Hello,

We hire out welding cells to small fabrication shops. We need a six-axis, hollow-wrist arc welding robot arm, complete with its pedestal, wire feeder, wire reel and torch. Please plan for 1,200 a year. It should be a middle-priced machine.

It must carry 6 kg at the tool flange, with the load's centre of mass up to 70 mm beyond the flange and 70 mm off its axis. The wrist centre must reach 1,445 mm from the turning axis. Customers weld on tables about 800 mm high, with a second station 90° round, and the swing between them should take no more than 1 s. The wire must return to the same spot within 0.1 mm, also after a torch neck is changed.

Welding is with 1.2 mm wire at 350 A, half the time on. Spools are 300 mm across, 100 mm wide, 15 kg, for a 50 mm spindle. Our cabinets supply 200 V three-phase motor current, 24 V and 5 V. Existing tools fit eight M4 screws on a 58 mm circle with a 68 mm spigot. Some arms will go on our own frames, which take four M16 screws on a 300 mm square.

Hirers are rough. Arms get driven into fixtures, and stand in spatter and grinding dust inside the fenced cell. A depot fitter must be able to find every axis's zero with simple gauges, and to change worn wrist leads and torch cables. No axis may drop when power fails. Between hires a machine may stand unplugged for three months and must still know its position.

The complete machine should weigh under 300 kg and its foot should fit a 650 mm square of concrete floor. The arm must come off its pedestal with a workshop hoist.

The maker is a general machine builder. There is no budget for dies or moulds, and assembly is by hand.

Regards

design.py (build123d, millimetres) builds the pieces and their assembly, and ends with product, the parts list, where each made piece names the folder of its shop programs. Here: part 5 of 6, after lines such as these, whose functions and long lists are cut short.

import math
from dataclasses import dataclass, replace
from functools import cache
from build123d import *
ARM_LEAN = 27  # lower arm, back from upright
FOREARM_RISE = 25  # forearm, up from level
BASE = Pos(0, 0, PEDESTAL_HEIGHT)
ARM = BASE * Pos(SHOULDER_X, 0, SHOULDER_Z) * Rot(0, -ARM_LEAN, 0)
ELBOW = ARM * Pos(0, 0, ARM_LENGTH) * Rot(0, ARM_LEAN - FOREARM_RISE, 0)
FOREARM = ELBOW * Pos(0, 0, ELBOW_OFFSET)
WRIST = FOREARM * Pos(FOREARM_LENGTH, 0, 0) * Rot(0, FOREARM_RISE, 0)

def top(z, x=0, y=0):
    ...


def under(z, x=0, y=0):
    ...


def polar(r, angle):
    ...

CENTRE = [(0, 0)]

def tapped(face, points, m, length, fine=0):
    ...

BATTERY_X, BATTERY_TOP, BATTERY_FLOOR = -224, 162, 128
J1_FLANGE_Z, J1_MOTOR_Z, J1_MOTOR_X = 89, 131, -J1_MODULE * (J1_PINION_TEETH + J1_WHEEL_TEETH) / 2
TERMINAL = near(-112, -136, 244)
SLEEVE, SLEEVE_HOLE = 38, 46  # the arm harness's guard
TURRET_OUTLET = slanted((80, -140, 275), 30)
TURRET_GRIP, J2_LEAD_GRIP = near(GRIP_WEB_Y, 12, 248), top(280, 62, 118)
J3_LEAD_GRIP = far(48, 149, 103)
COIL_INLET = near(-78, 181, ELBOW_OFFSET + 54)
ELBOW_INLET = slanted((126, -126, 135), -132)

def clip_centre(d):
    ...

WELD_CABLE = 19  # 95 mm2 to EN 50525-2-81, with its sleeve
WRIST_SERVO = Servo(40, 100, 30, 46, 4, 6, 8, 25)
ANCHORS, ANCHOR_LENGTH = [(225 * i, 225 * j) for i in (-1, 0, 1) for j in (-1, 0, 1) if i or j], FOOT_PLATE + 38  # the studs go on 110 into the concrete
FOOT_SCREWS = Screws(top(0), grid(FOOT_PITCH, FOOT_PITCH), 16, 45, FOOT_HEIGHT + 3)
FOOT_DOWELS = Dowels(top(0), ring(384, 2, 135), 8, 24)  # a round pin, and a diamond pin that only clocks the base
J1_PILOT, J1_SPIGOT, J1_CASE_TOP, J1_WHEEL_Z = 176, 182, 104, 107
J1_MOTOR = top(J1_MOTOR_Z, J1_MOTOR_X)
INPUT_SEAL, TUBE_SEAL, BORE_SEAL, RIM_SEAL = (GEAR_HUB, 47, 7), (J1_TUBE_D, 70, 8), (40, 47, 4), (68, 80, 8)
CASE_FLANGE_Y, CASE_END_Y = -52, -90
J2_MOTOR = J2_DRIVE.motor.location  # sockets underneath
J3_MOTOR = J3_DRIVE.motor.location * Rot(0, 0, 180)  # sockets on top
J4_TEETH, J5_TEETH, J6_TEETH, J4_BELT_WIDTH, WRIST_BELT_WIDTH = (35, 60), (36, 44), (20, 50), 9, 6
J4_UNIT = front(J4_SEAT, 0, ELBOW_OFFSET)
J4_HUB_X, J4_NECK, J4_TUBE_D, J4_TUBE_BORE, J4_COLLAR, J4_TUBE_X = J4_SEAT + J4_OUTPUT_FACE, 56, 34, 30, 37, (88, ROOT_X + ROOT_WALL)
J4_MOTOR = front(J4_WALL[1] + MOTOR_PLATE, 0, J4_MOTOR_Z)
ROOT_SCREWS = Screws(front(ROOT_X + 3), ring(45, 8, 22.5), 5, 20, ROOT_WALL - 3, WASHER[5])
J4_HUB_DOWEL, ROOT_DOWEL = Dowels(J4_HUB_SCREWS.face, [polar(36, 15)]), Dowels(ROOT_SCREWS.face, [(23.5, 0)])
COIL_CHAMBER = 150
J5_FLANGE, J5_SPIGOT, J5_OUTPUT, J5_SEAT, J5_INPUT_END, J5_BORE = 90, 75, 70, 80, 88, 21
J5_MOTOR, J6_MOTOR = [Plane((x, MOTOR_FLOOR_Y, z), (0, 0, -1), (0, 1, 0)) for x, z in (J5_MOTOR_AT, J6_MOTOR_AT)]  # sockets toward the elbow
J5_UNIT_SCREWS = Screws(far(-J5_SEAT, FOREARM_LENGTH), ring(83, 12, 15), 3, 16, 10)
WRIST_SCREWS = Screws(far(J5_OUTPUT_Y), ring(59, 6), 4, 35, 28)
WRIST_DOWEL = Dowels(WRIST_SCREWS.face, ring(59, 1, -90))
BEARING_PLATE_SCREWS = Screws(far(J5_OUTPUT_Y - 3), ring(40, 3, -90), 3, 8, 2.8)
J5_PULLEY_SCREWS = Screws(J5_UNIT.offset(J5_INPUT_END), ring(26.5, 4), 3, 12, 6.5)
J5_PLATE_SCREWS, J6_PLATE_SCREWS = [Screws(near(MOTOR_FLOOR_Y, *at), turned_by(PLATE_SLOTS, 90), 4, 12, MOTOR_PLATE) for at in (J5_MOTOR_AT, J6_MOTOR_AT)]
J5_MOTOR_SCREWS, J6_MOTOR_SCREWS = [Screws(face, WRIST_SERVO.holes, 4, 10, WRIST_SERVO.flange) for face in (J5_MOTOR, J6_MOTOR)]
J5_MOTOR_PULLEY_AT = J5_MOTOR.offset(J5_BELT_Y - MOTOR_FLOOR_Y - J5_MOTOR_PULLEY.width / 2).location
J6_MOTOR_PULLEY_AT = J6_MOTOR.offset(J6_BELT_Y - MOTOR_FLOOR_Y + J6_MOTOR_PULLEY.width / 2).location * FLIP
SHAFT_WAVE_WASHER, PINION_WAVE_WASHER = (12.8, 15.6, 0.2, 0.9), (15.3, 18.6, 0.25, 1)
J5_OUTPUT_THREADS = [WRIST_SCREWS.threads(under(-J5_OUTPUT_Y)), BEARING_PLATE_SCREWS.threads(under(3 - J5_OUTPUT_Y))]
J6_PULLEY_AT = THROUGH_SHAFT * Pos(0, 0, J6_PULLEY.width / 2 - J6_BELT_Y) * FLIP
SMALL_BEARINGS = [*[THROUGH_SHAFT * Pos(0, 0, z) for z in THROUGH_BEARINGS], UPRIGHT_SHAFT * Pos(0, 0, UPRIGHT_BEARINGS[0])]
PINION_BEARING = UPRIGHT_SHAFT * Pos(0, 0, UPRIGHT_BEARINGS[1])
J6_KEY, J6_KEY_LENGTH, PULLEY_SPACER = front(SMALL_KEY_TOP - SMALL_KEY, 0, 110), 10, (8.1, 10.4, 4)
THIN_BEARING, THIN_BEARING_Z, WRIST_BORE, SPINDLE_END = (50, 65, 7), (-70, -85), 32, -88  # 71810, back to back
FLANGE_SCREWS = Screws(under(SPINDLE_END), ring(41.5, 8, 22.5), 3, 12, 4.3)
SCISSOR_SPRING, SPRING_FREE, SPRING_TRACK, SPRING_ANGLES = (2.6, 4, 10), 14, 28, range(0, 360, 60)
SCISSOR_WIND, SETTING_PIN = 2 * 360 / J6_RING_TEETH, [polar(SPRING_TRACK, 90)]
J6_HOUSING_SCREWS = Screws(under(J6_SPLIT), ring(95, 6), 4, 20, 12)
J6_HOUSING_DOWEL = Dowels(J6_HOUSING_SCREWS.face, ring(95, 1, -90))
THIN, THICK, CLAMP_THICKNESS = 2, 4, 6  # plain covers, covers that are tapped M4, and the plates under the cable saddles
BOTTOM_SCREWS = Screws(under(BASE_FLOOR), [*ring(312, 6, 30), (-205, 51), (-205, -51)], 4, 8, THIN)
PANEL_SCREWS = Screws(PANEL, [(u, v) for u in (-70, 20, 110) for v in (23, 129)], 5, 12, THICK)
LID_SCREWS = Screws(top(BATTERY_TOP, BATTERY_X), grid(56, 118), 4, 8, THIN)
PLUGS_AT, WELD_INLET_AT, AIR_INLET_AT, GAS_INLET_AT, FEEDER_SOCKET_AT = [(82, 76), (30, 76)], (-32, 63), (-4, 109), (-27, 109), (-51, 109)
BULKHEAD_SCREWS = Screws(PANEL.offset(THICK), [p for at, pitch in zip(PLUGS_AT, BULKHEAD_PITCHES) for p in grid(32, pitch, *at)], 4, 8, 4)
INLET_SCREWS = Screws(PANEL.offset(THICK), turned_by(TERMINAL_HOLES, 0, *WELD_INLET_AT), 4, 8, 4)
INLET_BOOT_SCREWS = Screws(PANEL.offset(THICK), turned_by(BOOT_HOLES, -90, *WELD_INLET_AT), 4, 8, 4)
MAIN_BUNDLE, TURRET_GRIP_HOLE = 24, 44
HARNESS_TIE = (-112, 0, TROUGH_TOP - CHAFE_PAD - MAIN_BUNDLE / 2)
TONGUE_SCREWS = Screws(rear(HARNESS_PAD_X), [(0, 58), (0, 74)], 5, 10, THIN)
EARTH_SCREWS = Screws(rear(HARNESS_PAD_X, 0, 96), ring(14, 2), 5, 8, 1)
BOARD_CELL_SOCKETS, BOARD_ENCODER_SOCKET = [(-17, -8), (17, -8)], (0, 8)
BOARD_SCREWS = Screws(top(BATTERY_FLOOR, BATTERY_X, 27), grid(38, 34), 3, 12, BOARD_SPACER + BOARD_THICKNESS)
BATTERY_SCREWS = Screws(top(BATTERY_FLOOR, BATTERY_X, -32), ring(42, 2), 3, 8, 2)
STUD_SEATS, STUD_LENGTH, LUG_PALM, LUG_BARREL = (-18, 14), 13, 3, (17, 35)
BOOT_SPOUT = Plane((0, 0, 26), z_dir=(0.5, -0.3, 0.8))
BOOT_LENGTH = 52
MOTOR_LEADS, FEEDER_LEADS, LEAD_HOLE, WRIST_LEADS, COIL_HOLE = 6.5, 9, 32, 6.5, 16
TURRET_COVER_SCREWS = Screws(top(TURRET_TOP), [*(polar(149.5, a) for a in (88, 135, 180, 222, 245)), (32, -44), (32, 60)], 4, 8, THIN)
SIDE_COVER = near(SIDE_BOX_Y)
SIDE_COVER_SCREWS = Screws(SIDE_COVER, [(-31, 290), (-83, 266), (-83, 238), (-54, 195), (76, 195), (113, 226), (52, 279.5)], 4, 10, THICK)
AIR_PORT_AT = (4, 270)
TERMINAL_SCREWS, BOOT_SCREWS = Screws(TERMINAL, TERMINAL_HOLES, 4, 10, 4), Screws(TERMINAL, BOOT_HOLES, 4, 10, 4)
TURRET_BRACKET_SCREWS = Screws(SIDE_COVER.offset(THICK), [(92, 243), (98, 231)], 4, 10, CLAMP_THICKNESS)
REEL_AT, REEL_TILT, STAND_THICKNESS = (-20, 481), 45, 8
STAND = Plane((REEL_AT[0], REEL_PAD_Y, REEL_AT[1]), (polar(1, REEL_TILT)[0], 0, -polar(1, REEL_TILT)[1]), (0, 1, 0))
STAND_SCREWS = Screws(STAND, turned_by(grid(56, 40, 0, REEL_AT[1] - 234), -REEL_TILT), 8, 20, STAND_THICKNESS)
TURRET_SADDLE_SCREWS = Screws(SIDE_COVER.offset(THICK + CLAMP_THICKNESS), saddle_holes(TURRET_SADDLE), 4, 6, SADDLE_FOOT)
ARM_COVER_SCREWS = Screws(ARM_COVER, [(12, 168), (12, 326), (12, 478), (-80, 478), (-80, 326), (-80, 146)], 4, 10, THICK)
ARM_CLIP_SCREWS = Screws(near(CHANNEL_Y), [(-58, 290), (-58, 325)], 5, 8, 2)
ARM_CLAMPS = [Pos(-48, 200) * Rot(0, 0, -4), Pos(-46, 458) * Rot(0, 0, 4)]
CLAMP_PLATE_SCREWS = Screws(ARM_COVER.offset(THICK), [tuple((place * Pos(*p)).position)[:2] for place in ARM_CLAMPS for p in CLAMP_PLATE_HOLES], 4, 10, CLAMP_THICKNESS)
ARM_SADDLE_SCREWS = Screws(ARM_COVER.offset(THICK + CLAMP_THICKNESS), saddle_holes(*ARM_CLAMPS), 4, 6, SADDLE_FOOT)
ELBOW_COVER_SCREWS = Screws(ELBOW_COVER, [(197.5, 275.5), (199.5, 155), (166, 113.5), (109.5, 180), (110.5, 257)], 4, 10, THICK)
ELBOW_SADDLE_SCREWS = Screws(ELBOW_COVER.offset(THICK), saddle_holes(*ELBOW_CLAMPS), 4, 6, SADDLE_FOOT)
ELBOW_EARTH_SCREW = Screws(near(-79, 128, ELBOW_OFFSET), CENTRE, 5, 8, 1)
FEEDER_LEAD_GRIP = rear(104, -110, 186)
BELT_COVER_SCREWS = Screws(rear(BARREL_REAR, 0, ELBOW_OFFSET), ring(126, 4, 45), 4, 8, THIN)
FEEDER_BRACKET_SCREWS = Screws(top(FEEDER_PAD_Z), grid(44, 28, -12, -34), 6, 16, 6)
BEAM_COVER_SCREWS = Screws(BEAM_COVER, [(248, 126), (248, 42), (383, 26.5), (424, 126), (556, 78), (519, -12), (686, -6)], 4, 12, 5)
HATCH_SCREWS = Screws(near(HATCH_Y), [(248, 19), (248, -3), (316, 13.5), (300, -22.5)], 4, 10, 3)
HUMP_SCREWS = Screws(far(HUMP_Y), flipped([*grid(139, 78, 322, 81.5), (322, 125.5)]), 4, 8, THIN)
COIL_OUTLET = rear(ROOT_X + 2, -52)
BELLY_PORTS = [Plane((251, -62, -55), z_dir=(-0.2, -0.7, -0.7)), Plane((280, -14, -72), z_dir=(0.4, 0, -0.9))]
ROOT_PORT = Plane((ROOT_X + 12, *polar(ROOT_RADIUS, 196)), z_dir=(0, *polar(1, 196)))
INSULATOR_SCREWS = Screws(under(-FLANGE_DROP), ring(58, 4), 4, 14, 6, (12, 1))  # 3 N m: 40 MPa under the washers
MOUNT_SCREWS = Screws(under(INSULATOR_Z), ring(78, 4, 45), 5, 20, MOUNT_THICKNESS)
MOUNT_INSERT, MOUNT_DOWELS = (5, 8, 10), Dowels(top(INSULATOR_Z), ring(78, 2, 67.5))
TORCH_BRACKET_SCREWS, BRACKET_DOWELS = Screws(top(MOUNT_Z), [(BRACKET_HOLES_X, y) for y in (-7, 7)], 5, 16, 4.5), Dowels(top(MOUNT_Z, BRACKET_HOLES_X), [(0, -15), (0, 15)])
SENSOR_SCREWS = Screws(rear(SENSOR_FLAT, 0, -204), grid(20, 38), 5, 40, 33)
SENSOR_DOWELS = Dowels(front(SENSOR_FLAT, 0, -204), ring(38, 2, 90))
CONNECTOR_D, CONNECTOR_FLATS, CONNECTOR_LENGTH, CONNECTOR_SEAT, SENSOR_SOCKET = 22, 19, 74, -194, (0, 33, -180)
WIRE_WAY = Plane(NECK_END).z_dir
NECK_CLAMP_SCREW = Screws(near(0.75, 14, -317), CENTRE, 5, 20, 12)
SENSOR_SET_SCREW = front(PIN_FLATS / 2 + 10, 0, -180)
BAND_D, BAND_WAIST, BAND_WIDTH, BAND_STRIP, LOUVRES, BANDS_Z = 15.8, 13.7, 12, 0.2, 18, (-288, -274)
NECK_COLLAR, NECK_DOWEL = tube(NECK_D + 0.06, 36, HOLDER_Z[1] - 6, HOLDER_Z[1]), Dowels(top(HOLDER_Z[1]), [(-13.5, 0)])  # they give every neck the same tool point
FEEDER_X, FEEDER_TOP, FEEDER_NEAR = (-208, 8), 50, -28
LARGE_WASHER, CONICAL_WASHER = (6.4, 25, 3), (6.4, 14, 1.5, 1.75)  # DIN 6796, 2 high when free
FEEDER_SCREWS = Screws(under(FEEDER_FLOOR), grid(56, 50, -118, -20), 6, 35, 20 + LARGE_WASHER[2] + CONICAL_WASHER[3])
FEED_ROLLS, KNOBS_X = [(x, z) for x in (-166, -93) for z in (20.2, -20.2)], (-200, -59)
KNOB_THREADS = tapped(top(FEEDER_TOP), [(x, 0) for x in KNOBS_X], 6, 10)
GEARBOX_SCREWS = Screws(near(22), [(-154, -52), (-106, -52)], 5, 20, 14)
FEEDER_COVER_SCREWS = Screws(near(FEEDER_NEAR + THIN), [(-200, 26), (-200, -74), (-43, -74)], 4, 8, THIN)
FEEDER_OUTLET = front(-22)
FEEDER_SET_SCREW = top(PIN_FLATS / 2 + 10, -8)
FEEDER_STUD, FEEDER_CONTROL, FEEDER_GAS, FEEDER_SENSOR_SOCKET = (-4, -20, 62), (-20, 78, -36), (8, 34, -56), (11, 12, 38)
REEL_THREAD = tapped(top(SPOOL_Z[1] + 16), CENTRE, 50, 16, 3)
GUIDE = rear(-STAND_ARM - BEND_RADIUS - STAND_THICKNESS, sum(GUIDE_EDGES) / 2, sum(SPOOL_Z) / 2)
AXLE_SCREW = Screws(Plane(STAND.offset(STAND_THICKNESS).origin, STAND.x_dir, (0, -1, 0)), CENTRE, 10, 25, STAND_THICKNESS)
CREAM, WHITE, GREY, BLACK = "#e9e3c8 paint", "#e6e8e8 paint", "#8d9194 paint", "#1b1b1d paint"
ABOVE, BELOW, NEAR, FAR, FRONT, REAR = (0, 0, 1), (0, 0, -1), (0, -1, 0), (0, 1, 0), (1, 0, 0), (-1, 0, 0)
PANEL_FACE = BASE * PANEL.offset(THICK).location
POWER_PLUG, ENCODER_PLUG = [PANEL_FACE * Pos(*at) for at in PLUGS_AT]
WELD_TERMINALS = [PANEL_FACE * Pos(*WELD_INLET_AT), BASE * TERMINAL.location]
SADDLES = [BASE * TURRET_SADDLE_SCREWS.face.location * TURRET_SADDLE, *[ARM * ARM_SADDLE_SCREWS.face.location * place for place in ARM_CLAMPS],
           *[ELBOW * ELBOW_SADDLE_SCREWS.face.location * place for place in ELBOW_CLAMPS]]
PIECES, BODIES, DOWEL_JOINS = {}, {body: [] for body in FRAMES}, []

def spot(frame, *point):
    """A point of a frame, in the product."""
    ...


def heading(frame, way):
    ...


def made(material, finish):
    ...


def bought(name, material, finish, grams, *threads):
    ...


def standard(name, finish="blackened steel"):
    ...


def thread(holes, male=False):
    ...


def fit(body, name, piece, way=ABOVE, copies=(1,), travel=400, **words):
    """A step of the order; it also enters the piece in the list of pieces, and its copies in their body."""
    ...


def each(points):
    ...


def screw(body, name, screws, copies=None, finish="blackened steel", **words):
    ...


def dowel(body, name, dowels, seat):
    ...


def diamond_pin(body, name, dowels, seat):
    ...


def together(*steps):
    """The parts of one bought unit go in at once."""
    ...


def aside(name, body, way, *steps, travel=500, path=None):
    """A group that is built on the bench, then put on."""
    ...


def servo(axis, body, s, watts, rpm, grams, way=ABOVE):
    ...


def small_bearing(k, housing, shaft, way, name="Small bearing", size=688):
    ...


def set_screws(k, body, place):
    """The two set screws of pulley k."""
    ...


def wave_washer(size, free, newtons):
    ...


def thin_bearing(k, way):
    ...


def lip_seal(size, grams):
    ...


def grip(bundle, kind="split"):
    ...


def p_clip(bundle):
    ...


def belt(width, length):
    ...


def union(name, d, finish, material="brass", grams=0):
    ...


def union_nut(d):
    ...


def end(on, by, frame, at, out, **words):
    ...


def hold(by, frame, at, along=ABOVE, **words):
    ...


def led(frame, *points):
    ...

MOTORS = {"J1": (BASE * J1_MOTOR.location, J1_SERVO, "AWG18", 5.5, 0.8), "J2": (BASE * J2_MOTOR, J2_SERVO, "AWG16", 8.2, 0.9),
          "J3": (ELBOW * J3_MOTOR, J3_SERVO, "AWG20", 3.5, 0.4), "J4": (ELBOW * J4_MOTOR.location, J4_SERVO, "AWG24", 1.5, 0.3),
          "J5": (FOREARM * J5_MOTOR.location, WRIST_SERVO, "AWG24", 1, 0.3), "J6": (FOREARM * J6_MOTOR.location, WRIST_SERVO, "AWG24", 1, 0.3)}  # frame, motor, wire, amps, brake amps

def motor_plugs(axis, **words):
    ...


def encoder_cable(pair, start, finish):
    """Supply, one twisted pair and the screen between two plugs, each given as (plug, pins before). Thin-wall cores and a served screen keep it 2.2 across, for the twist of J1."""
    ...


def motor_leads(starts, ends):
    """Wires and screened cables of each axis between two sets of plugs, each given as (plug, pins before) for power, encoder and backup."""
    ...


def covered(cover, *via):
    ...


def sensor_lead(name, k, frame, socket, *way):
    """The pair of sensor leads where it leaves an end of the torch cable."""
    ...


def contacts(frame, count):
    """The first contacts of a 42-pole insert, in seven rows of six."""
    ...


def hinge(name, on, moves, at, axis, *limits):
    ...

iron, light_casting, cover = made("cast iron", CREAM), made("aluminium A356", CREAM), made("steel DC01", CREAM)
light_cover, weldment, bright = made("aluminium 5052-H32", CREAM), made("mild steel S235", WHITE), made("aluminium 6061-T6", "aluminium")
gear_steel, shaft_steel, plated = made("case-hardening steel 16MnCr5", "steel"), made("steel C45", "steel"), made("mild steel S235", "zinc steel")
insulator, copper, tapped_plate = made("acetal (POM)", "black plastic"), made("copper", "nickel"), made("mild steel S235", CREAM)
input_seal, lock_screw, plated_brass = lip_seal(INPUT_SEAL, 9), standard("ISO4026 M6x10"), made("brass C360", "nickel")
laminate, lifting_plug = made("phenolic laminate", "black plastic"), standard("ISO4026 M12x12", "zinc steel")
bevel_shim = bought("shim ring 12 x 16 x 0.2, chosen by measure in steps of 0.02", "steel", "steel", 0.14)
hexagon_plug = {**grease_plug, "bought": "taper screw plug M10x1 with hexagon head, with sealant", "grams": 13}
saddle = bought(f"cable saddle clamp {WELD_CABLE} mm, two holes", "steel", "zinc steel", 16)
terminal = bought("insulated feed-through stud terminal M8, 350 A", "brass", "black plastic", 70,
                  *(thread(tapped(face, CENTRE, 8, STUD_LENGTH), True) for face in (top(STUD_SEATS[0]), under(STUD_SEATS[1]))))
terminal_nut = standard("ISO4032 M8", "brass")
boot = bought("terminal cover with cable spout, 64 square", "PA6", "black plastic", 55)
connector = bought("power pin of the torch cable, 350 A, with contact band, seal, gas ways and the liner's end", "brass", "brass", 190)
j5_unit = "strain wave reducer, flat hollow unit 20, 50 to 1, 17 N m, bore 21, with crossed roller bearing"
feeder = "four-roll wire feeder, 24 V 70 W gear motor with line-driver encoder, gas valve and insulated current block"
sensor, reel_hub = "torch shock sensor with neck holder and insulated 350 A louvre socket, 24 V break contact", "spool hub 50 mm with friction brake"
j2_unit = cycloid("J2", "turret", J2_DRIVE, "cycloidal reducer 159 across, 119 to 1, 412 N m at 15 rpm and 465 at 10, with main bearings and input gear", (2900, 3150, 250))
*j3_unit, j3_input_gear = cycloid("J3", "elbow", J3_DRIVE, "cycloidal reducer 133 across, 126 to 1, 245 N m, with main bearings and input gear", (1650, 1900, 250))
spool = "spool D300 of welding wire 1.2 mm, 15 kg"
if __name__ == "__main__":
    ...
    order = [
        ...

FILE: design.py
        fit("forearm", "Coil drum", insulator, FRONT),
        dowel("forearm", "Forearm dowel", ROOT_DOWEL, "J4 hub"),
        fit("forearm", "J4 cable tube", insulator, FRONT),
        fit("elbow", "J4 belt cover", light_cover, REAR),
        screw("elbow", "Belt cover screw", BELT_COVER_SCREWS),
        fit("elbow", "J4 face seal", bought(f"axial face seal for a {COIL_CHAMBER} mm bore, nbr", "rubber NBR", "black rubber", 16), FRONT),

        fit("turret", "Harness grommet", grip(MAIN_BUNDLE), NEAR),
        fit("turret", "Lead grommet", grip(MOTOR_LEADS)),
        fit("turret", "Weld terminal", terminal, NEAR, [2]),
        screw("turret", "Terminal screw", TERMINAL_SCREWS),
        *aside("harness bracket", "base", REAR,
               fit("base", "Harness bracket", made("steel DC01", "zinc steel")),
               fit("base", "Chafe pad", bought("self-adhesive rubber pad 18 x 18 x 2", "rubber NBR", "black rubber", 0.8), BELOW)),
        screw("base", "Harness bracket screw", TONGUE_SCREWS),
        fit("base", "Board spacer", bought("spacer 3.2 x 6 x 5", "brass", "nickel", 1), copies=each(BOARD_SCREWS.points)),
        fit("base", "Battery board", made("FR4", "green plastic")),
        screw("base", "Board screw", BOARD_SCREWS),
        fit("base", "Battery pack", bought("holder with two lithium primary cells ER14250, 3.6 V 1.2 Ah, fused, with leads", "PP", "black plastic", 48)),
        screw("base", "Battery screw", BATTERY_SCREWS),
        # Both harnesses come finished and tested. The arm's is threaded here, longest branch first, and its wrap-round sleeve and split grommets are closed round it;
        # the wrist's is coiled on the open J4 drum. The lugs are screwed down before the panel is shut.
        fit("turret", "Terminal nut", terminal_nut, copies=[4], path=[(0, 16, 0), (40, 0, 0), (0, 0, 200)]),
        screw("base", "Earth screw", EARTH_SCREWS, finish="zinc steel"),
        screw("elbow", "Elbow earth screw", ELBOW_EARTH_SCREW, finish="zinc steel"),
        *aside("panel", "base", REAR,
               fit("base", "Connector panel", tapped_plate),
               fit("base", "Bulkhead socket", bought("heavy-duty bulkhead socket size 16 B, 250 V, 6 poles of 40 A and 36 of 10 A", "aluminium", GREY, 250), REAR),
               fit("base", "Encoder socket", bought("heavy-duty bulkhead socket size 10 B, 250 V, 42 poles of 10 A", "aluminium", GREY, 190), REAR),
               screw("base", "Bulkhead screw", BULKHEAD_SCREWS),
               fit("base", "Weld terminal", terminal, REAR),
               screw("base", "Inlet terminal screw", INLET_SCREWS),
               fit("base", "Terminal nut", terminal_nut, REAR),
               fit("base", "Gas inlet", union("rotary bulkhead push-in union for 6 mm hose", 14, "brass"), REAR),
               fit("base", "Air port", union("rotary bulkhead push-in union for 4 mm hose", 14, "brass"), REAR, [2]),
               fit("base", "Union nut", union_nut(14), FRONT, [1, 4]),
               fit("base", "Feeder socket", union("circular panel socket, 12 poles, neck M16x1", 16, "nickel"), REAR),
               fit("base", "Socket nut", union_nut(16), FRONT),
               fit("base", "Terminal nut", terminal_nut, FRONT, [2])),
        screw("base", "Panel screw", PANEL_SCREWS),

        *aside("forearm", "forearm", FRONT,
               fit("forearm", "Forearm", light_casting),
               *[fit("forearm", "Belly plug", hexagon_plug, face.z_dir, [k]) for k, face in enumerate(BELLY_PORTS, 1)],
               fit("forearm", "Root plug", standard("ISO4026 M6x6"), ROOT_PORT.z_dir),
               fit("forearm", "Coil grommet", grip(WRIST_LEADS), REAR, [2])),

        screw("forearm", "Forearm screw", ROOT_SCREWS, travel=600),

        together(fit("forearm", "J5 reducer housing", bought(j5_unit, "steel", "steel", 370), FAR),
                 fit("wrist", "J5 reducer output", bought(j5_unit, "steel", "steel", 340, *map(thread, J5_OUTPUT_THREADS))),
                 fit("J5 input", "J5 wave generator", bought(j5_unit, "steel", "steel", 80, thread(J5_PULLEY_SCREWS.threads(top(J5_INPUT_END)))))),
        screw("forearm", "J5 unit screw", J5_UNIT_SCREWS),
        *aside("through shaft", "wrist", FAR,
               fit("wrist", "Bearing plate", shaft_steel),
               fit("wrist", "Bevel shim", bevel_shim, FAR),
               small_bearing(1, "wrist", "J6 through shaft", FAR),
               fit("J6 through shaft", "Bevel pinion", bought("bevel gear module 0.8, 15 teeth, on an 8 mm shank, hardened, lapped with its wheel", "steel", "steel", 11), FAR),
               fit("J6 through shaft", "J6 shaft", made("alloy steel 42CrMo4", "steel"), NEAR),
               fit("J6 through shaft", "Bevel pinion pin", standard("ISO2338 3x12", "steel"))),
        screw("wrist", "Bearing plate screw", BEARING_PLATE_SCREWS),
        *aside("wrist", "wrist", FAR,
               fit("wrist", "Wrist body", light_casting),
               diamond_pin("wrist", "Wrist dowel", WRIST_DOWEL.turned_over, "Wrist body"),
               fit("wrist", "J6 bore seal", lip_seal(BORE_SEAL, 3), BELOW),
               fit("wrist", "Pinion wave washer", wave_washer(PINION_WAVE_WASHER, 1.7, 25), BELOW),
               small_bearing(1, "wrist", "J6 upright shaft", BELOW, "Pinion bearing", 698),
               fit("J6 upright shaft", "Bevel wheel", bought("bevel gear module 0.8, 45 teeth, bore 8, hardened, lapped with its pinion", "steel", "steel", 32), NEAR),
               dowel("wrist", "J6 housing dowel", J6_HOUSING_DOWEL, "Wrist body"),
               *aside("J6 cartridge", "wrist", BELOW,
                      fit("wrist", "J6 housing", made("aluminium 6061-T6", CREAM)),
                      fit("wrist", "Bevel shim", bevel_shim, ABOVE, [2]),
                      small_bearing(3, "wrist", "J6 upright shaft", ABOVE),
                      thin_bearing(1, ABOVE),
                      fit("flange", "J6 spindle", gear_steel),
                      fit("flange", "Scissor spring", bought(f"compression spring 0.7 x 4, {SPRING_FREE} long when free, 8.5 N/mm", "spring steel", "steel", 0.3), copies=each(SPRING_ANGLES)),
                      {**fit("flange", "J6 scissor wheel", gear_steel), "turn": {"at": spot(WRIST, 0, 0, 0), "axis": heading(WRIST, ABOVE), "angle": SCISSOR_WIND}},
                      fit("flange", "Scissor circlip", {**bought("shaft circlip DIN 471 40 x 1.75", "spring steel", "blackened steel", 6), "flexible": True}),
                      fit("J6 upright shaft", "J6 pinion", gear_steel),  # the setting pin is then drawn
                      thin_bearing(2, BELOW),
                      fit("flange", "J6 preload shim", made("steel DC01", "steel"), BELOW),
                      fit("flange", "Tool flange", made("steel C45", "blackened steel"), BELOW),
                      screw("flange", "Flange screw", FLANGE_SCREWS),
                      fit("flange", "J6 cable bush", insulator),
                      fit("flange", "Bush circlip", {**bought("shaft circlip DIN 471 32 x 1.5", "spring steel", "blackened steel", 3.5), "flexible": True}, BELOW),
                      fit("wrist", "J6 rim seal", lip_seal(RIM_SEAL, 11), BELOW)),
               screw("wrist", "J6 housing screw", J6_HOUSING_SCREWS),
               fit("J6 upright shaft", "Bevel wheel pin", bought("spring pin ISO 8752, 3 x 12", "spring steel", "blackened steel", 0.4), NEAR)),
        screw("wrist", "Wrist screw", WRIST_SCREWS),
        fit("J5 input", "J5 pulley", bright, NEAR),
        screw("J5 input", "J5 pulley screw", J5_PULLEY_SCREWS),
        fit("J5 input", "Shaft wave washer", wave_washer(SHAFT_WAVE_WASHER, 1.6, 20), NEAR),
        small_bearing(2, "J5 input", "J6 through shaft", NEAR),
        fit("J6 through shaft", "Pulley spacer", bought("spacer {} x {} x {}".format(*PULLEY_SPACER), "steel", "steel", 1), NEAR),
        fit("J6 through shaft", "J6 key", bought(f"feather key 3 x 3 x {J6_KEY_LENGTH} with round ends, C45", "steel", "steel", 0.7), path=[(0, 0, 4), (0, -100, 0)]),
        *aside("J5 drive", "forearm", NEAR,
               servo("J5", "forearm", WRIST_SERVO, 100, (3000, 6500), 650),
               fit("forearm", "Wrist motor plate", plated, NEAR),
               screw("forearm", "J5 motor screw", J5_MOTOR_SCREWS),
               fit("J5 rotor", "J5 motor pulley", bright, NEAR),
               *set_screws(2, "J5 rotor", J5_MOTOR_PULLEY_AT)),
        screw("forearm", "J5 plate screw", J5_PLATE_SCREWS),
        fit("forearm", "J5 belt", belt(WRIST_BELT_WIDTH, 687), in_place="threaded"),
        *aside("J6 drive", "forearm", NEAR,
               servo("J6", "forearm", WRIST_SERVO, 100, (3000, 6500), 650),
               fit("forearm", "Wrist motor plate", plated, NEAR, [2]),
               screw("forearm", "J6 motor screw", J6_MOTOR_SCREWS),
               fit("J6 rotor", "J6 motor pulley", bright, NEAR),
               *set_screws(3, "J6 rotor", J6_MOTOR_PULLEY_AT)),
        screw("forearm", "J6 plate screw", J6_PLATE_SCREWS),
        fit("J6 through shaft", "J6 pulley", bright, NEAR),
        *set_screws(4, "J6 through shaft", J6_PULLEY_AT),
        fit("forearm", "J6 belt", belt(WRIST_BELT_WIDTH, 804), in_place="threaded"),
        fit("forearm", "Forearm cover", light_casting, NEAR),
        screw("forearm", "Forearm cover screw", BEAM_COVER_SCREWS),

        fit("elbow", "Feeder bracket", light_cover),
        screw("elbow", "Feeder bracket screw", FEEDER_BRACKET_SCREWS),
        fit("elbow", "Feeder insulator", insulator),
        *aside("feeder", "elbow", ABOVE,
               fit("elbow", "Feeder body", bought(feeder, "aluminium", "aluminium", 1800, *map(thread, (
                   FEEDER_SCREWS.threads(), tapped(FEEDER_SET_SCREW, CENTRE, 6, 10), KNOB_THREADS, FEEDER_COVER_SCREWS.threads())))),
               fit("elbow", "Feeder motor", bought(feeder, "steel", BLACK, 1500, thread(GEARBOX_SCREWS.threads())), FAR),
               screw("elbow", "Feeder motor screw", GEARBOX_SCREWS),
               fit("elbow", "Feed roll", bought(feeder, "steel", "blackened steel", 140), NEAR, each(FEED_ROLLS)),
               fit("elbow", "Pressure knob", bought(feeder, "PA6", "black plastic", 35, thread(tapped(top(0), CENTRE, 6, 8), True)), copies=each(KNOBS_X)),
               fit("elbow", "Feeder cover", bought(feeder, "PC", "clear", 65), NEAR),
               screw("elbow", "Feeder cover screw", FEEDER_COVER_SCREWS)),
        fit("elbow", "Insulating bush", laminate, copies=each(FEEDER_SCREWS.points), path=[(0, 0, -30), (-300, 0, 0)]),
        fit("elbow", "Feeder washer", bought("thick large washer {} x {} x {}".format(*LARGE_WASHER), "steel", "zinc steel", 11), copies=each(FEEDER_SCREWS.points), path=[(0, 0, -30), (-300, 0, 0)]),
        fit("elbow", "Feeder conical washer", bought("conical spring washer DIN 6796 for M6", "spring steel", "zinc steel", 1.4), BELOW, each(FEEDER_SCREWS.points)),
        screw("elbow", "Feeder screw", FEEDER_SCREWS),

        fit("forearm", "Hatch cover", light_cover, NEAR),
        screw("forearm", "Hatch screw", HATCH_SCREWS),
        fit("forearm", "Motor cover", light_cover, FAR),
        screw("forearm", "Motor cover screw", HUMP_SCREWS),
        fit("elbow", "J4 motor cap", made("aluminium 6061-T6", CREAM), path=[(41, 0, 0), (0, 500, 0)]),
        fit("elbow", "Motor cap screw", standard("ISO4026 M4x6"), FAR),
        *aside("elbow cover", "elbow", NEAR,
               fit("elbow", "Elbow cover", tapped_plate),
               fit("elbow", "Blanking plug", bought("blanking plug M14x1 with collar", "brass", "nickel", 28, thread(tapped(top(0), CENTRE, 14, 9, 1), True)), NEAR),
               fit("elbow", "Union nut", union_nut(14), FAR, [5])),
        screw("elbow", "Elbow cover screw", ELBOW_COVER_SCREWS),
        fit("lower arm", "Conduit clip", p_clip(SLEEVE), NEAR, each(ARM_CLIP_SCREWS.points)),
        screw("lower arm", "Conduit clip screw", ARM_CLIP_SCREWS),
        fit("lower arm", "Arm cover", tapped_plate, NEAR),
        screw("lower arm", "Arm cover screw", ARM_COVER_SCREWS),
        fit("lower arm", "Clamp plate", tapped_plate, NEAR, each(ARM_CLAMPS)),
        screw("lower arm", "Clamp plate screw", CLAMP_PLATE_SCREWS),
        fit("turret", "Turret cover", cover, path=[(0, 0, 60), (-400, 0, 0)]),
        screw("turret", "Turret cover screw", TURRET_COVER_SCREWS, travel=150),
        *aside("side cover", "turret", NEAR,
               fit("turret", "Side cover", tapped_plate),
               fit("turret", "Air port", union("rotary bulkhead push-in union for 4 mm hose", 14, "brass"), NEAR),
               fit("turret", "Union nut", union_nut(14), FAR, [2])),
        screw("turret", "Side cover screw", SIDE_COVER_SCREWS),
        fit("turret", "Turret bracket", tapped_plate, NEAR),
        screw("turret", "Turret bracket screw", TURRET_BRACKET_SCREWS),
        fit("base", "Battery lid", cover),
        screw("base", "Lid screw", LID_SCREWS),
        fit("base", "Bottom cover", cover, BELOW),
        screw("base", "Bottom cover screw", BOTTOM_SCREWS),

        fit("turret", "Cable lug", bought("angled tubular cable lug 95 mm2, M8", "copper", "nickel", 48), NEAR),
        fit("turret", "Terminal nut", terminal_nut, copies=[3], path=[(0, -11, 0), (-100, 0, 60)]),
        fit("turret", "Cable saddle", saddle, NEAR),
        screw("turret", "Turret saddle screw", TURRET_SADDLE_SCREWS),
        fit("lower arm", "Cable saddle", saddle, NEAR, [2, 3]),
        screw("lower arm", "Arm saddle screw", ARM_SADDLE_SCREWS),
        fit("elbow", "Cable saddle", saddle, NEAR, [4, 5]),
        screw("elbow", "Elbow saddle screw", ELBOW_SADDLE_SCREWS),
        fit("turret", "Terminal boot", boot, copies=[2], path=[(0, -10, 0), (5, -8, -3), (0, -200, 0)]),
        screw("turret", "Boot screw", BOOT_SCREWS),
        fit("base", "Terminal boot", boot, REAR),
        screw("base", "Inlet boot screw", INLET_BOOT_SCREWS),
        fit("elbow", "Terminal cap", bought(f"rubber terminal cap for {WELD_CABLE} mm cable", "rubber NBR", "black rubber", 5), travel=40),

        # The robot is set on its pedestal with a three-leg sling in the turret's three lifting threads, which are then blanked off.
        # Transport pose: lower arm 10 degrees forward, elbow folded down, wrist straight. The centre of mass then lies inside the eyes' triangle, 140 mm under it.
        *aside("pedestal", "base", BELOW,
               fit("base", "Pedestal foot", weldment),
               fit("base", "Pedestal column", weldment),
               fit("base", "Pedestal top", weldment),
               dowel("base", "Foot dowel", FOOT_DOWELS.first, "Pedestal top"),
               diamond_pin("base", "Foot diamond pin", FOOT_DOWELS, "Pedestal top"),
               fit("base", "Anchor stud", bought("floor anchor stud M12", "steel", "zinc steel", 48, thread(tapped(top(0), CENTRE, 12, ANCHOR_LENGTH), True)), copies=each(ANCHORS)),
               fit("base", "Anchor washer", standard("ISO7089 M12", "zinc steel"), copies=each(ANCHORS)),
               fit("base", "Anchor nut", standard("ISO4032 M12", "zinc steel"), copies=each(ANCHORS))),
        *[step for pair, y in (([1, 2], -300), ([3, 4], 300)) for step in (
            fit("base", "Foot washer", standard("ISO7089 M16", "zinc steel"), copies=pair, path=[(0, 0, 60), (0, y, 0)]),
            screw("base", "Foot screw", FOOT_SCREWS, pair, "zinc steel", path=[(0, 0, 60), (0, y, 0)]))],
        fit("turret", "Lifting plug", lifting_plug, path=[(0, 0, 40), (300, 0, 0)]),
        fit("turret", "Lifting plug", lifting_plug, copies=[2, 3], path=[(0, 0, 40), (-300, 0, 0)]),
        fit("base", "Plug hood", bought("heavy-duty plug size 16 B, 6 + 36 poles, with hood and two spring latches", "aluminium", GREY, 330), REAR),
        fit("base", "Encoder plug hood", bought("heavy-duty plug size 10 B, 42 poles, with hood and two spring latches", "aluminium", GREY, 260), REAR),

        fit("flange", "Flange pin", standard("ISO2338 4x12", "steel"), BELOW),
        fit("flange", "Torch insulator", laminate, BELOW),
        fit("flange", "Mount insert", bought("threaded insert M5, M8x1 outside, 10 long", "steel", "zinc steel", 2.4, thread(tapped(top(10), CENTRE, 5, 10)), thread(tapped(top(10), CENTRE, 8, 10, 1), True)),
            BELOW, each(MOUNT_SCREWS.points)),
        screw("flange", "Insulator screw", INSULATOR_SCREWS),
        *aside("torch mount", "flange", BELOW,
               fit("flange", "Torch bracket", bright),
               dowel("flange", "Torch bracket dowel", BRACKET_DOWELS.first, "Torch bracket"),
               diamond_pin("flange", "Bracket diamond pin", BRACKET_DOWELS, "Torch bracket"),
               dowel("flange", "Sensor dowel", SENSOR_DOWELS.first, "Torch bracket"),
               diamond_pin("flange", "Sensor diamond pin", SENSOR_DOWELS, "Torch bracket"),
               fit("flange", "Mount plate", bright),
               dowel("flange", "Mount dowel", MOUNT_DOWELS, "Mount plate"),
               screw("flange", "Torch bracket screw", TORCH_BRACKET_SCREWS)),
        screw("flange", "Mount screw", MOUNT_SCREWS),
        together(fit("flange", "Shock sensor", bought(sensor, "aluminium", "aluminium", 330, thread(SENSOR_SCREWS.threads()), thread(NECK_CLAMP_SCREW.threads())), FRONT),
                 fit("flange", "Sensor insulation", bought(sensor, "PPS-GF40", "black plastic", 35)),
                 fit("flange", "Sensor socket", bought(sensor, "brass", "brass", 330, thread(tapped(SENSOR_SET_SCREW, CENTRE, 6, 10)))),
                 fit("flange", "Neck O-ring", bought(sensor, "rubber FKM", "black rubber", 0.15)),
                 fit("flange", "Neck contact band", {**bought(sensor, "phosphor bronze", "silver", 0.8), "flexible": True}, copies=each(BANDS_Z)),
                 fit("flange", "Sensor boot", bought(sensor, "rubber CR", "black rubber", 45))),
        screw("flange", "Sensor screw", SENSOR_SCREWS, travel=200),
        *aside("torch", "flange", BELOW,
               fit("flange", "Neck jacket", made("brass C260", "nickel")),
               fit("flange", "Neck collar", plated_brass),
               dowel("flange", "Neck dowel", NECK_DOWEL, "Neck collar"),
               fit("flange", "Neck sleeve", {**bought("insulating sleeve 14 x 0.5, glass braid with silicone, 250 C", "silicone", "white plastic", 9), "flexible": True}, along="Neck jacket-1"),
               fit("flange", "Torch neck", {**made("copper", "silver"), "set": True}),  # the three layers go into the bender here; once its tip is on, the neck is trued in a jig
               fit("flange", "Nozzle insulator", made("PTFE", "white plastic"), WIRE_WAY),
               fit("flange", "Nozzle seat", laminate, WIRE_WAY),
               fit("flange", "Tip holder", made("brass C360", "brass"), WIRE_WAY),
               fit("flange", "Gas diffuser", bought("ceramic gas diffuser for a 350 A torch", "ceramic", "white plastic", 4), WIRE_WAY),
               fit("flange", "Contact tip", bought("contact tip M6 for 1.2 mm wire", "copper", "copper", 18, thread(tapped(top(52), CENTRE, 6, 8), True)), WIRE_WAY),
               fit("flange", "Nozzle", copper, WIRE_WAY), path=[(0, 0, -80), (400, 0, 0)]),
        screw("flange", "Neck clamp screw", NECK_CLAMP_SCREW),
        fit("flange", "Torch liner", {**bought("neck liner for 1.2 mm wire, steel coil 1.6 x 4, with brass nipple", "spring steel", "steel", 26), "flexible": True}, in_place="threaded"),
        fit("flange", "Cable connector", connector),
        fit("flange", "Ferrule cuff", bought("rubber cuff of the torch cable, 18 long", "rubber CR", "black rubber", 4)),
        fit("flange", "Connector set screw", lock_screw, FRONT),
        fit("elbow", "Cable connector", connector, FRONT, [2], 500),
        fit("elbow", "Power pin boot", bought("insulating boot of the torch cable, 46 long", "rubber CR", "black rubber", 10), FRONT, travel=500),
        fit("elbow", "Connector set screw", lock_screw, ABOVE, [2]),
        # opened at its seam and closed round the cable's end, when cable and sensor leads are in
        fit("flange", "Split boot", {**bought("split rubber boot of the torch cable, 39 long, with hooked seam and a slot for the sensor's leads", "rubber CR", "black rubber", 16), "flexible": True}, in_place="threaded"),

        *aside("reel stand", "turret", FAR,
               fit("turret", "Reel stand", made("mild steel S235", BLACK)),
               fit("turret", "Wire guide", union("insulating bulkhead coupling for wire conduit, with ceramic eye", 14, "black plastic", "PA6-GF30", 7), -STAND.x_dir),
               fit("turret", "Union nut", union_nut(14), STAND.x_dir, [3]),
               together(fit("turret", "Reel axle", bought(reel_hub, "steel", "zinc steel", 450, thread(AXLE_SCREW.threads(under(STAND_THICKNESS)))), FAR),
                        fit("reel", "Reel hub", bought(reel_hub, "PA6", "black plastic", 270, thread(REEL_THREAD, True)))),
               screw("turret", "Reel axle screw", AXLE_SCREW)),
        screw("turret", "Reel stand screw", STAND_SCREWS),
        together(fit("reel", "Spool", bought(spool, "PS", "black plastic", 520), FAR),
                 fit("reel", "Spool cheek", bought(spool, "PS", "clear", 160), copies=[1, 2]),
                 fit("reel", "Wire coil", bought(spool, "steel", "copper", 15000))),
        fit("reel", "Reel nut", bought("spool hub nut M50x3", "PA6", "black plastic", 60, thread(REEL_THREAD)), FAR)]

    # Supply, from the control cabinet, which fuses each rail, and whose two-channel stop circuit cuts the amplifiers and the arc and drops the brakes:
    #   200 V three-phase from six amplifiers, first bulkhead socket: J1 5.5 A, J2 8.2 A, J3 3.5 A, J4 1.5 A, J5 and J6 1 A, three times that for under a second;
    #     the phases of J1 and J2 have its six 40 A contacts
    #   protective earth, first bulkhead socket: a core to each motor, a lead to the base's own screw, and a 6 mm2 bond from the base to the elbow, which carries the feeder
    #   24 V from six brake outputs, first bulkhead socket: 0.8, 0.9, 0.4 and 3 x 0.3 A
    #   5 V and a serial pair for each of six encoders, second bulkhead socket: 0.1 A each; each screen has a pin of its own in every plug, and is earthed in the cabinet
    #   3.6 V from two lithium cells over the battery board to the six encoders: 0.03 mA each at rest, 0.1 at most
    #   24 V 3 A feeder motor, 24 V 0.3 A gas valve, 5 V and a screened RS-422 pair for the feeder's encoder, and the shock sensor's break loop to a stop input: feeder socket
    #   welding current from the power source, 350 A at 50% duty or 250 A without end: stud terminals, insulated from the castings
    # Each motor's six power pins and seven encoder pins; J5 and J6 pass a plug pair in the elbow's box, so the coil across J4 is renewed by itself.
    AT_THE_PANEL = {axis: (("power", 6 * k), ("signal", 5 * k), ("backup", 2 * k)) for k, axis in enumerate(MOTORS)}
    AT_THE_MOTOR = {axis: ((f"{axis} power", 0), (f"{axis} encoder", 0), (f"{axis} encoder", 5)) for axis in MOTORS}
    AT_THE_ELBOW = {axis: (("wrist power", 6 * k), ("wrist signal", 7 * k), ("wrist signal", 7 * k + 5)) for k, axis in enumerate(("J5", "J6"))}
    arm_wires, arm_cables = motor_leads(AT_THE_PANEL, AT_THE_MOTOR | AT_THE_ELBOW)
    wrist_wires, wrist_cables = motor_leads(AT_THE_ELBOW, AT_THE_MOTOR)
    ELBOW_PLUGS = {"wrist power": ("Micro-Fit 2x6", (188, -140, 208)), "wrist signal": ("DF11 2x7", (190, -120, 198))}
    FEEDER_WIRES = [("FEED+", "AWG20 PTFE flex red", 3), ("FEED-", "AWG20 PTFE flex black", 3), ("VALVE+", "AWG24 PTFE flex brown", 0.3), ("VALVE-", "AWG24 PTFE flex blue", 0.3),
                    ("SHOCK1", "AWG24 PTFE flex violet", 0.01), ("SHOCK2", "AWG24 PTFE flex pink", 0.01)]
    UNDER_THE_WEB, INTO_THE_NECK = [(14, -118, 232), (25, -90, 208)], [(165, -120, 170), (175, -100, 150), (154, -60, 122)]
    PAST_THE_HATCH = [(245, -50, 0), (280, -52, 0)]

    harnesses = [
        {"name": "Arm", "after": "Battery screw-1",
         "ends": {"power": end("Bulkhead socket-1", "spring", POWER_PLUG, (0, 0, -8), BELOW, pins=contacts(POWER_PLUG * Pos(0, 0, -8), 36), keyed="size 16 B"),
                  "signal": end("Encoder socket-1", "spring", ENCODER_PLUG, (0, 0, -8), BELOW, pins=contacts(ENCODER_PLUG * Pos(0, 0, -8), 30), keyed="size 10 B"),
                  "base earth": end("Base-1", "ring M5", BASE * EARTH_SCREWS.face.location, (*EARTH_SCREWS.points[1], 0), REAR, row=heading(BASE, REAR)),
                  "elbow earth": end("Elbow housing-1", "ring M5", ELBOW, ELBOW_EARTH_SCREW.face.origin, FRONT, row=heading(ELBOW, NEAR)),
                  "control": end("Feeder socket-1", "mould", PANEL_FACE, (*FEEDER_SOCKET_AT, -14), BELOW),
                  "gas in": end("Gas inlet-1", "fitting", PANEL_FACE, (*GAS_INLET_AT, -14), BELOW),
                  "air in": end("Air port-2", "fitting", PANEL_FACE, (*AIR_INLET_AT, -14), BELOW),
                  "weld in": end("Weld terminal-1", "ring M8", WELD_TERMINALS[0], (0, 0, STUD_SEATS[0]), NEAR, row=heading(BASE, FRONT), mm2=120),
                  "weld out": end("Weld terminal-2", "ring M8", WELD_TERMINALS[1], (0, 0, STUD_SEATS[0]), FRONT, row=heading(BASE, FAR), mm2=120),
                  "backup": {"board": "Battery board-1", "ref": "J3"},
                  "air out": end("Air port-1", "fitting", BASE * SIDE_COVER.offset(THICK).location, (*AIR_PORT_AT, -14), BELOW),
                  "feeder": end("Feeder motor-1", "M17 12", FOREARM, FEEDER_CONTROL, FRONT, after="Feeder screw-1"),
                  "valve": end("Feeder body-1", "fitting", FOREARM, FEEDER_GAS, FRONT, after="Feeder screw-1"),
                  **motor_plugs("J1"), **motor_plugs("J2"), **motor_plugs("J3"), **motor_plugs("J4"),
                  **{name: end("Elbow housing-1", by, ELBOW, at, BELOW, row=heading(ELBOW, NEAR), mates=f"Wrist motors.{name}") for name, (by, at) in ELBOW_PLUGS.items()}},
         "holds": {"base tie": {"tie": "Harness bracket-1", "at": spot(BASE, *HARNESS_TIE), "along": heading(BASE, REAR)},
                   "turret grip": hold("Harness grommet-1", BASE * TURRET_GRIP.location, (0, 0, -4)),
                   "J2 grip": hold("Lead grommet-1", BASE * J2_LEAD_GRIP.location, (0, 0, -2)),
                   "turret outlet": hold("Conduit grommet-1", BASE * TURRET_OUTLET.location, (0, 0, -4)),
                   **{f"arm clip {k}": hold(f"Conduit clip-{k}", ARM * ARM_CLIP_SCREWS.face.location * Pos(*p), clip_centre(SLEEVE), FAR) for k, p in enumerate(ARM_CLIP_SCREWS.points, 1)},
                   "elbow inlet": hold("Conduit grommet-2", ELBOW * ELBOW_INLET.location, (0, 0, -4)),
                   "J3 grip": hold("Short lead grommet-1", ELBOW * J3_LEAD_GRIP.location, (0, 0, -2)),
                   "feeder grip": hold("Feeder grommet-1", ELBOW * FEEDER_LEAD_GRIP.location, (0, 0, -4)),
                   "feeder fork": {"at": spot(FOREARM, 60, -22, -52), "along": heading(FOREARM, FAR)}},
         "runs": [
             covered("ties", "power", 220, *led(BASE, (-215, -58, 58), (-170, -8, 26)), "base tie"),
             covered("ties", "signal", 205, *led(BASE, (-215, -20, 58), (-170, -2, 26)), "base tie"),
             covered("sleeve", "control", 218, *led(BASE, (-212, 40, 80), (-192, 14, 50), (-172, 4, 29)), "base tie"),
             covered("braid", "backup", 245, *led(BASE, (-224, 16, 155), (-224, -4, 140), (-224, -4, 115), (-202, -6, 60), (-172, -2, 26)), "base tie"),
             ["weld in", 186, *led(BASE, (-236, -12, 58), (-208, -22, 38), (-170, -6, 22)), "base tie"],
             ["base earth", 175, *led(BASE, (-180, 42, 90), (-196, 30, 55), (-176, 6, 28)), "base tie"],
             # Across J1 the leads have no cover: they lie loose and greased, so that each bends and twists by itself. The hoses pass the tie by, and turn in their unions.
             ["base tie", 435, *led(BASE, (-50, 0, 20), (0, 0, 55), (2, 2, 110), (4, 8, 165), (10, 20, 222), (12, -6, 258), (12, -45, 251)), "turret grip"],
             ["gas in", 660, *led(BASE, (-210, 24, 76), (-172, 24, 24), (-112, 24, 18), (-50, 20, 18), (-11, 14, 55), (-9, 16, 130), (4, 34, 222), (10, 2, 274), (12, -45, 258)), "turret grip"],
             ["air in", 575, *led(BASE, (-206, 0, 80), (-174, 18, 28), (-112, 18, 28), (-50, 14, 30), (-17, 6, 55), (-17, 7, 130), (-10, 12, 220), (12, -45, 244)), "turret grip"],
             ["turret grip", 172, *led(BASE, (0, -116, 246), (-35, -122, 240), (-72, -98, 242)), "weld out"],
             ["turret grip", 140, *led(BASE, (16, -104, 256), (36, -122, 270), (14, -142, 276)), "air out"],
             covered("braid", "turret grip", 320, *led(BASE, *UNDER_THE_WEB, (45, -40, 208), (60, 20, 212), (30, 62, 215)), "J1 power"),
             ["turret grip", 340, *led(BASE, *UNDER_THE_WEB, (45, -40, 212), (60, 20, 235), (30, 62, 255)), "J1 encoder"],
             covered("braid", "turret grip", 365, *led(BASE, *UNDER_THE_WEB, (50, -40, 208), (70, 60, 215), (61, 116, 245)), "J2 grip"),
             covered("sleeve", "J2 grip", 100, "J2 power"), covered("sleeve", "J2 grip", 100, "J2 encoder"),
             covered("ties", "turret grip", 135, *led(BASE, (22, -120, 238), (48, -138, 232)), "turret outlet"),
             # Across J2 and J3 the leads lie loose in a smooth, soft sleeve of silicone-coated glass braid. Rubber collars inside it take them at each clamp
             covered(f"sleeve {SLEEVE - 1}", "turret outlet", 469, *led(BASE, (116, -144, 345), (132, -146, 425), (102, -150, 507)), "arm clip 1", 35, "arm clip 2",
                     486, *led(ARM, (-29, -151, 506), (-4, -146, 580), (32, -138, 642), (80, -130, 698)), "elbow inlet"),
             covered("braid", "elbow inlet", 260, *led(ELBOW, *INTO_THE_NECK, (148, 0, 109)), "J3 grip"),
             covered("sleeve", "J3 grip", 145, *led(ELBOW, (138, 92, 92), (98, 104, 58)), "J3 power"),
             covered("sleeve", "J3 grip", 180, *led(ELBOW, (138, 112, 92), (95, 144, 58)), "J3 encoder"),
             covered("braid", "elbow inlet", 245, *led(ELBOW, *INTO_THE_NECK, (155, -20, 108)), "J4 power"),
             ["elbow inlet", 246, *led(ELBOW, *INTO_THE_NECK, (160, -8, 108)), "J4 encoder"],
             covered("braid", "elbow inlet", 205, *led(ELBOW, (165, -135, 180), (165, -125, 215), (135, -112, 200)), "feeder grip"),
             covered("sleeve", "feeder grip", 120, *led(FOREARM, (70, -92, -26), (60, -55, -44)), "feeder fork"),
             covered("sleeve", "feeder fork", 135, *led(FOREARM, (72, 40, -44)), "feeder"), covered("sleeve", "feeder fork", 95, *led(FOREARM, (42, 22, -56)), "valve"),
             ["elbow inlet", 140, *led(ELBOW, (165, -125, 172), (176, -100, 196)), "elbow earth"],
             ["elbow inlet", 92, *led(ELBOW, (172, -134, 168)), "wrist power"], ["elbow inlet", 90, "wrist signal"]],
         "wires": [*arm_wires, *[[net, f"control.{pin}", f"feeder.{pin}", *wire] for pin, (net, *wire) in enumerate(FEEDER_WIRES, 1)],
                   ["PE", "base earth.1", "elbow earth.1", "6 mm2 PTFE flex green-yellow", 0],
                   *[["WELD", "weld in.1", "weld out.1", "6 mm2 PTFE flex black", 15.6]] * 16],  # 96 mm2 as sixteen fine-stranded leads, to bear the twist of J1; crimped in 120 mm2 tube lugs
         "cables": [*arm_cables, encoder_cable("FEED_PULSE", ("control", len(FEEDER_WIRES)), ("feeder", len(FEEDER_WIRES))),
                    {"kind": "PTFE hose 6x4", "d": 6, "from": "gas in", "to": "valve"}, {"kind": "PTFE hose 4x2.5", "d": 4, "from": "air in", "to": "air out"}]},

        {"name": "Earth lead", "after": "Battery screw-1",
         "ends": {"socket": end("Bulkhead socket-1", "screw", POWER_PLUG, (0, 36, -8), BELOW),
                  "base": end("Base-1", "ring M5", BASE * EARTH_SCREWS.face.location, (*EARTH_SCREWS.points[0], 0), FRONT, row=heading(BASE, REAR))},
         "runs": [["socket", 155, *led(BASE, (-215, -92, 104), (-182, -66, 98)), "base"]],
         "wires": [["PE", "socket.1", "base.1", "2.5 mm2 green-yellow", 0]]},

        {"name": "Wrist motors", "after": "Battery screw-1",
         "ends": {**{name: end("Elbow housing-1", by, ELBOW, at, ABOVE, row=heading(ELBOW, NEAR), mates=f"Arm.{name}") for name, (by, at) in ELBOW_PLUGS.items()},
                  **motor_plugs("J5", after="J5 plate screw-1"), **motor_plugs("J6", after="J6 plate screw-1")},
         "holds": {"coil in": hold("Coil grommet-1", ELBOW * COIL_INLET.location, (0, 0, -3)),
                   "coil out": hold("Coil grommet-2", FOREARM * COIL_OUTLET.location, (0, 0, -3), after="@forearm")},
         "runs": [["wrist power", 88, "coil in"], ["wrist signal", 80, "coil in"],
                  covered("braid", "coil in", 630, *led(FOREARM, *[(185 + k / 2, *polar(55 - 0.3 * k, 90 - 45 * k)) for k in range(14)]), "coil out"),
                  covered("braid", "coil out", 205, *led(FOREARM, *PAST_THE_HATCH, (322, -62, 20), (332, -52, 54)), "J5 power"),
                  covered("braid", "coil out", 205, *led(FOREARM, *PAST_THE_HATCH, (304, -60, 20), (300, -50, 52), (278, -34, 72)), "J6 power"),
                  ["coil out", 222, *led(FOREARM, *PAST_THE_HATCH, (322, -50, 24), (334, -52, 62), (340, -32, 77)), "J5 encoder"],
                  ["coil out", 240, *led(FOREARM, *PAST_THE_HATCH, (304, -48, 24), (298, -46, 52), (272, -48, 72), (274, -30, 93)), "J6 encoder"]],
         "wires": wrist_wires, "cables": wrist_cables},

        {"name": "Weld cable", "after": "Cable lug-1",
         "ends": {"turret": end("Weld terminal-2", "ring M8", BASE * TERMINAL.location * BOOT_SPOUT.location, (0, 0, LUG_BARREL[1]), ABOVE, drawn="Cable lug-1", mm2=95),
                  "feeder": end("Feeder body-1", "screw", FOREARM, FEEDER_STUD, ABOVE)},
         "holds": {"boot": hold("Terminal boot-2", BASE * TERMINAL.location * BOOT_SPOUT.location, (0, 0, BOOT_LENGTH - 4)),
                   **{f"saddle {k}": hold(f"Cable saddle-{k}", place, (0, 0, WELD_CABLE / 2), FAR) for k, place in enumerate(SADDLES, 1)}},
         # the guards across J2 and J3 and in the loop to the feeder are a close spiral wrap, and the loop at J3 is kept short so that it clears the arm's sleeve
         "runs": [covered("sleeve", "turret", BOOT_LENGTH - 4 - LUG_BARREL[1], "boot", 190, *led(BASE, (-74, -205, 213), (-19, -200, 203), (21, -194, 211)), "saddle 1"),
                  covered("spiral", "saddle 1", 440, *led(BASE, (92, -200, 284), (116, -236, 354), (108, -246, 424), (70, -222, 492)), "saddle 2"),
                  covered("sleeve", "saddle 2", 262, *led(ARM, (-36, -190, 318), (-35, -190, 406)), "saddle 3"),
                  covered("spiral", "saddle 3", 379, *led(ARM, (-42, -195, 526), (-31, -194, 599), (-1, -187, 650), (46, -181, 683)), "saddle 4"),
                  covered("sleeve", "saddle 4", 95, "saddle 5"),
                  covered("spiral", "saddle 5", 385, *led(FOREARM, (118, -168, 80), (77, -150, 130), (53, -100, 180), (30, -40, 160), (2, -22, 105)), "feeder")],
         "wires": [["WELD", "turret.1", "feeder.1", "95 mm2 silicone black", 250]]},

        # bought ready-made: copper braid, gas passage, wire liner and the two sensor leads in one jacket
        {"name": "Torch cable", "after": "Connector set screw-2",
         "ends": {"feeder": end("Feeder body-1", "mould", FOREARM * FEEDER_OUTLET.location, (0, 0, CONNECTOR_LENGTH), ABOVE, drawn="Cable connector-2"),
                  "torch": end("Sensor socket-1", "mould", WRIST, (0, 0, CONNECTOR_SEAT + CONNECTOR_LENGTH), ABOVE, drawn="Cable connector-1")},
         "runs": [["feeder", 765, *led(FOREARM, (150, 0, 0), (300, 0, -6), (400, 0, 16), (507, 0, 92), (563, 0, 94), (610, 0, 55)), *led(WRIST, (0, 0, -40)), "torch"]],
         "cables": [{"kind": "welding torch robot cable", "d": 20, "from": "feeder", "to": "torch", "amps": 250}]},

        sensor_lead("Sensor lead at the torch", 1, WRIST * Pos(0, 0, CONNECTOR_SEAT), end("Shock sensor-1", "M8 3", WRIST, SENSOR_SOCKET, ABOVE), 60, *led(WRIST, (0, 24, -130))),
        sensor_lead("Sensor lead at the feeder", 2, FOREARM * FEEDER_OUTLET.location, end("Feeder body-1", "M8 3", FOREARM, FEEDER_SENSOR_SOCKET, FRONT), 70, *led(FOREARM, (36, -4, 26), (56, 2, 32))),

        *[{"name": f"Cell {k}", "after": "Battery screw-1",
           "ends": {"cell": end("Battery pack-1", "lead", BASE * BATTERY_SCREWS.face.location, (0.7 * x, 17, 10), FAR, row=heading(BASE, FRONT), pitch=2),
                    "board": {"board": "Battery board-1", "ref": f"J{k}", "keyed": "either socket will do"}},
           "runs": [["cell", 55, *led(BASE, (BATTERY_X + x, 0, 150), (BATTERY_X + x, 12, 156)), "board"]],
           "wires": [[f"CELL{k}", "cell.1", "board.1", "AWG26 red", 0.001], ["GND", "cell.2", "board.2", "AWG26 black", 0.001]]} for k, (x, _) in enumerate(BOARD_CELL_SOCKETS, 1)]]

    WELD_STEP = 0.55
    WELD_PROGRAM = [(1, -16.5, 4.5, 53.5, -8.5, -79, -109.5), (0.4, -11.5, 11.5, 54.5, -14, -86, -119.5), (WELD_STEP, -21, 30, 37.5, 22.5, -85, -41, 35),
                    (WELD_STEP, -18.5, 49.5, 14, 28.5, -68, -3, 70), (WELD_STEP, -10, 63.5, -6.5, 24, -50.5, 21.5, 105), (WELD_STEP, 0.5, 68.5, -15, 17.5, -38.5, 46, 140),
                    (WELD_STEP, 11, 62.5, -5, 8, -36.5, 72, 175), (WELD_STEP, 19, 47.5, 16.5, -4.5, -42.5, 99, 210), (0.4, 22.5, 47, 11.5, -3, -37, 96.5), (1, 0, 0, 0, 0, 0, 0)]
    # The wire conduit hangs in a loop from the feeder's inlet to the reel's guide; a bend guard covers each end.
    WIRE_CONDUIT = [["elbow", spot(FOREARM, FEEDER_X[0] - 20, 0, 0), heading(FOREARM, REAR)], *[["elbow", p] for p in ([-512, 0, 1596], [-570, 0, 1527], [-612, 0, 1469])],
                    *[["turret", p] for p in ([-719, 20, 1128], [-776, 50, 817], [-808, 90, 470], [-778, 120, 271], [-716, 140, 212], [-621, 160, 251], [-557, 180, 418],
                                              [-549, 200, 683], [-575, 220, 973], [-580, 235, 1190], [-549, 240, 1281], [-502, 240, 1308], [-413, 240, 1286], [-332, 240, 1239])],
                    ["turret", spot(BASE * STAND.location * GUIDE.location, 0, 0, 20), heading(BASE * STAND.location * GUIDE.location, BELOW)]]

    product = {
        "name": "Six-axis hollow-wrist arc welding robot on its pedestal",
        "yearly": 1200,
        "pieces": PIECES,
        "bodies": BODIES,
        "joins": [
            ["Pedestal column-1", "Pedestal foot-1", "weld"], ["Pedestal top-1", "Pedestal column-1", "weld"],
            ["J1 stop pin-1", "Turret-1", "press"], ["J1 stop buffer-1", "J1 stop pin-1", "glue"],
            ["J1 cable tube-1", "Base-1", "press"], ["J4 cable tube-1", "J4 hub-1", "press"], ["J6 cable bush-1", "J6 spindle-1", "press"],
            ["J1 tube liner-1", "J1 cable tube-1", "press"], ["J1 seal sleeve-1", "J1 pinion-1", "press"], ["Coil drum-1", "J4 hub-1", "press"],
            ["Split boot-1", "Ferrule cuff-1", "press"], ["Ferrule cuff-1", "Cable connector-1", "press"], ["Power pin boot-1", "Cable connector-2", "press"],
            ["J1 tube seal-1", "Turret-1", "press"], ["J1 input seal-1", "Turret-1", "press"], ["Input seal-1", "Turret-1", "press"], ["Input seal-2", "Elbow housing-1", "press"],
            ["J6 bore seal-1", "Wrist body-1", "press"], ["J6 rim seal-1", "J6 housing-1", "press"], ["J4 face seal-1", "Elbow housing-1", "press"], ["Terminal cap-1", "Feeder body-1", "press"],
            *[[name, "Turret-1", "snap"] for name in ("Harness grommet-1", "Lead grommet-1", "Conduit grommet-1")],
            *[[name, "Elbow housing-1", "snap"] for name in ("Conduit grommet-2", "Short lead grommet-1", "Feeder grommet-1")],
            ["Coil grommet-1", "Elbow housing-1", "press"],  # its bead is squeezed in the deep bore, as a barb
            ["Coil grommet-2", "Forearm-1", "snap"], ["Bush circlip-1", "J6 cable bush-1", "snap"],
            ["Bevel pinion pin-1", "J6 shaft-1", "press"], ["Bevel wheel pin-1", "J6 pinion-1", "press"], ["Flange pin-1", "Tool flange-1", "press"],
            *DOWEL_JOINS,
            ["Plug hood-1", "Bulkhead socket-1", "snap"], ["Encoder plug hood-1", "Encoder socket-1", "snap"], ["Scissor circlip-1", "J6 spindle-1", "snap"],
            *[[f"J6 bearing outer ring-{k}", "J6 housing-1", "press"] for k in (1, 2)], ["J6 bearing inner ring-1", "J6 spindle-1", "press"],
            ["Small bearing outer ring-1", "Bearing plate-1", "press"], ["Small bearing outer ring-3", "J6 housing-1", "press"],
            *[[f"Spool cheek-{k}", "Spool-1", "press"] for k in (1, 2)],  # the spool is sold in one piece with its cheeks
            ["Chafe pad-1", "Harness bracket-1", "glue"], ["Neck jacket-1", "Shock sensor-1", "clamp"],
            ["Neck collar-1", "Neck jacket-1", "solder"]],  # silver-brazed with a flame, not soft-soldered
        "joints": [
            hinge("J1", "base", "turret", (0, 0, J1_FLANGE_Z), ABOVE, -170, 170),
            hinge("J2", "turret", "lower arm", (0, CASE_FLANGE_Y, 0), FAR, ARM_LEAN - 90, ARM_LEAN + 155),
            hinge("J3", "lower arm", "elbow", (0, CASE_FLANGE_Y, 0), FAR, FOREARM_RISE - ARM_LEAN - 155, FOREARM_RISE - ARM_LEAN + 90),
            hinge("J4", "elbow", "forearm", (J4_HUB_X, 0, 0), FRONT, -155, 155),
            hinge("J5", "forearm", "wrist", (0, -J5_SEAT, 0), FAR, -FOREARM_RISE - 225, -FOREARM_RISE + 45),
            hinge("J6", "wrist", "flange", (0, 0, SPINDLE_END), ABOVE, -205, 205),
            hinge("J1 centre gear", "turret", "J1 centre gear", (0, 0, J1_WHEEL_Z), ABOVE),
            hinge("J1 rotor", "turret", "J1 rotor", J1_MOTOR.origin, ABOVE),
            hinge("J2 rotor", "turret", "J2 rotor", J2_MOTOR.position, FAR),
            hinge("J3 rotor", "elbow", "J3 rotor", J3_MOTOR.position, FAR),
            hinge("J4 input", "elbow", "J4 input", J4_UNIT.origin, FRONT),
            hinge("J4 rotor", "elbow", "J4 rotor", J4_MOTOR.origin, FRONT),
            hinge("J5 input", "forearm", "J5 input", J5_UNIT_SCREWS.face.origin, FAR),
            hinge("J5 rotor", "forearm", "J5 rotor", J5_MOTOR.origin, FAR),
            hinge("J6 upright shaft", "wrist", "J6 upright shaft", PINION_BEARING.position, ABOVE),
            hinge("J6 through shaft", "wrist", "J6 through shaft", SMALL_BEARINGS[0].position, FAR),
            hinge("J6 rotor", "forearm", "J6 rotor", J6_MOTOR.origin, FAR),
            {**hinge("reel", "turret", "reel", STAND.origin, FAR), "holds_by": ["Reel hub-1", "Reel axle-1"]}],
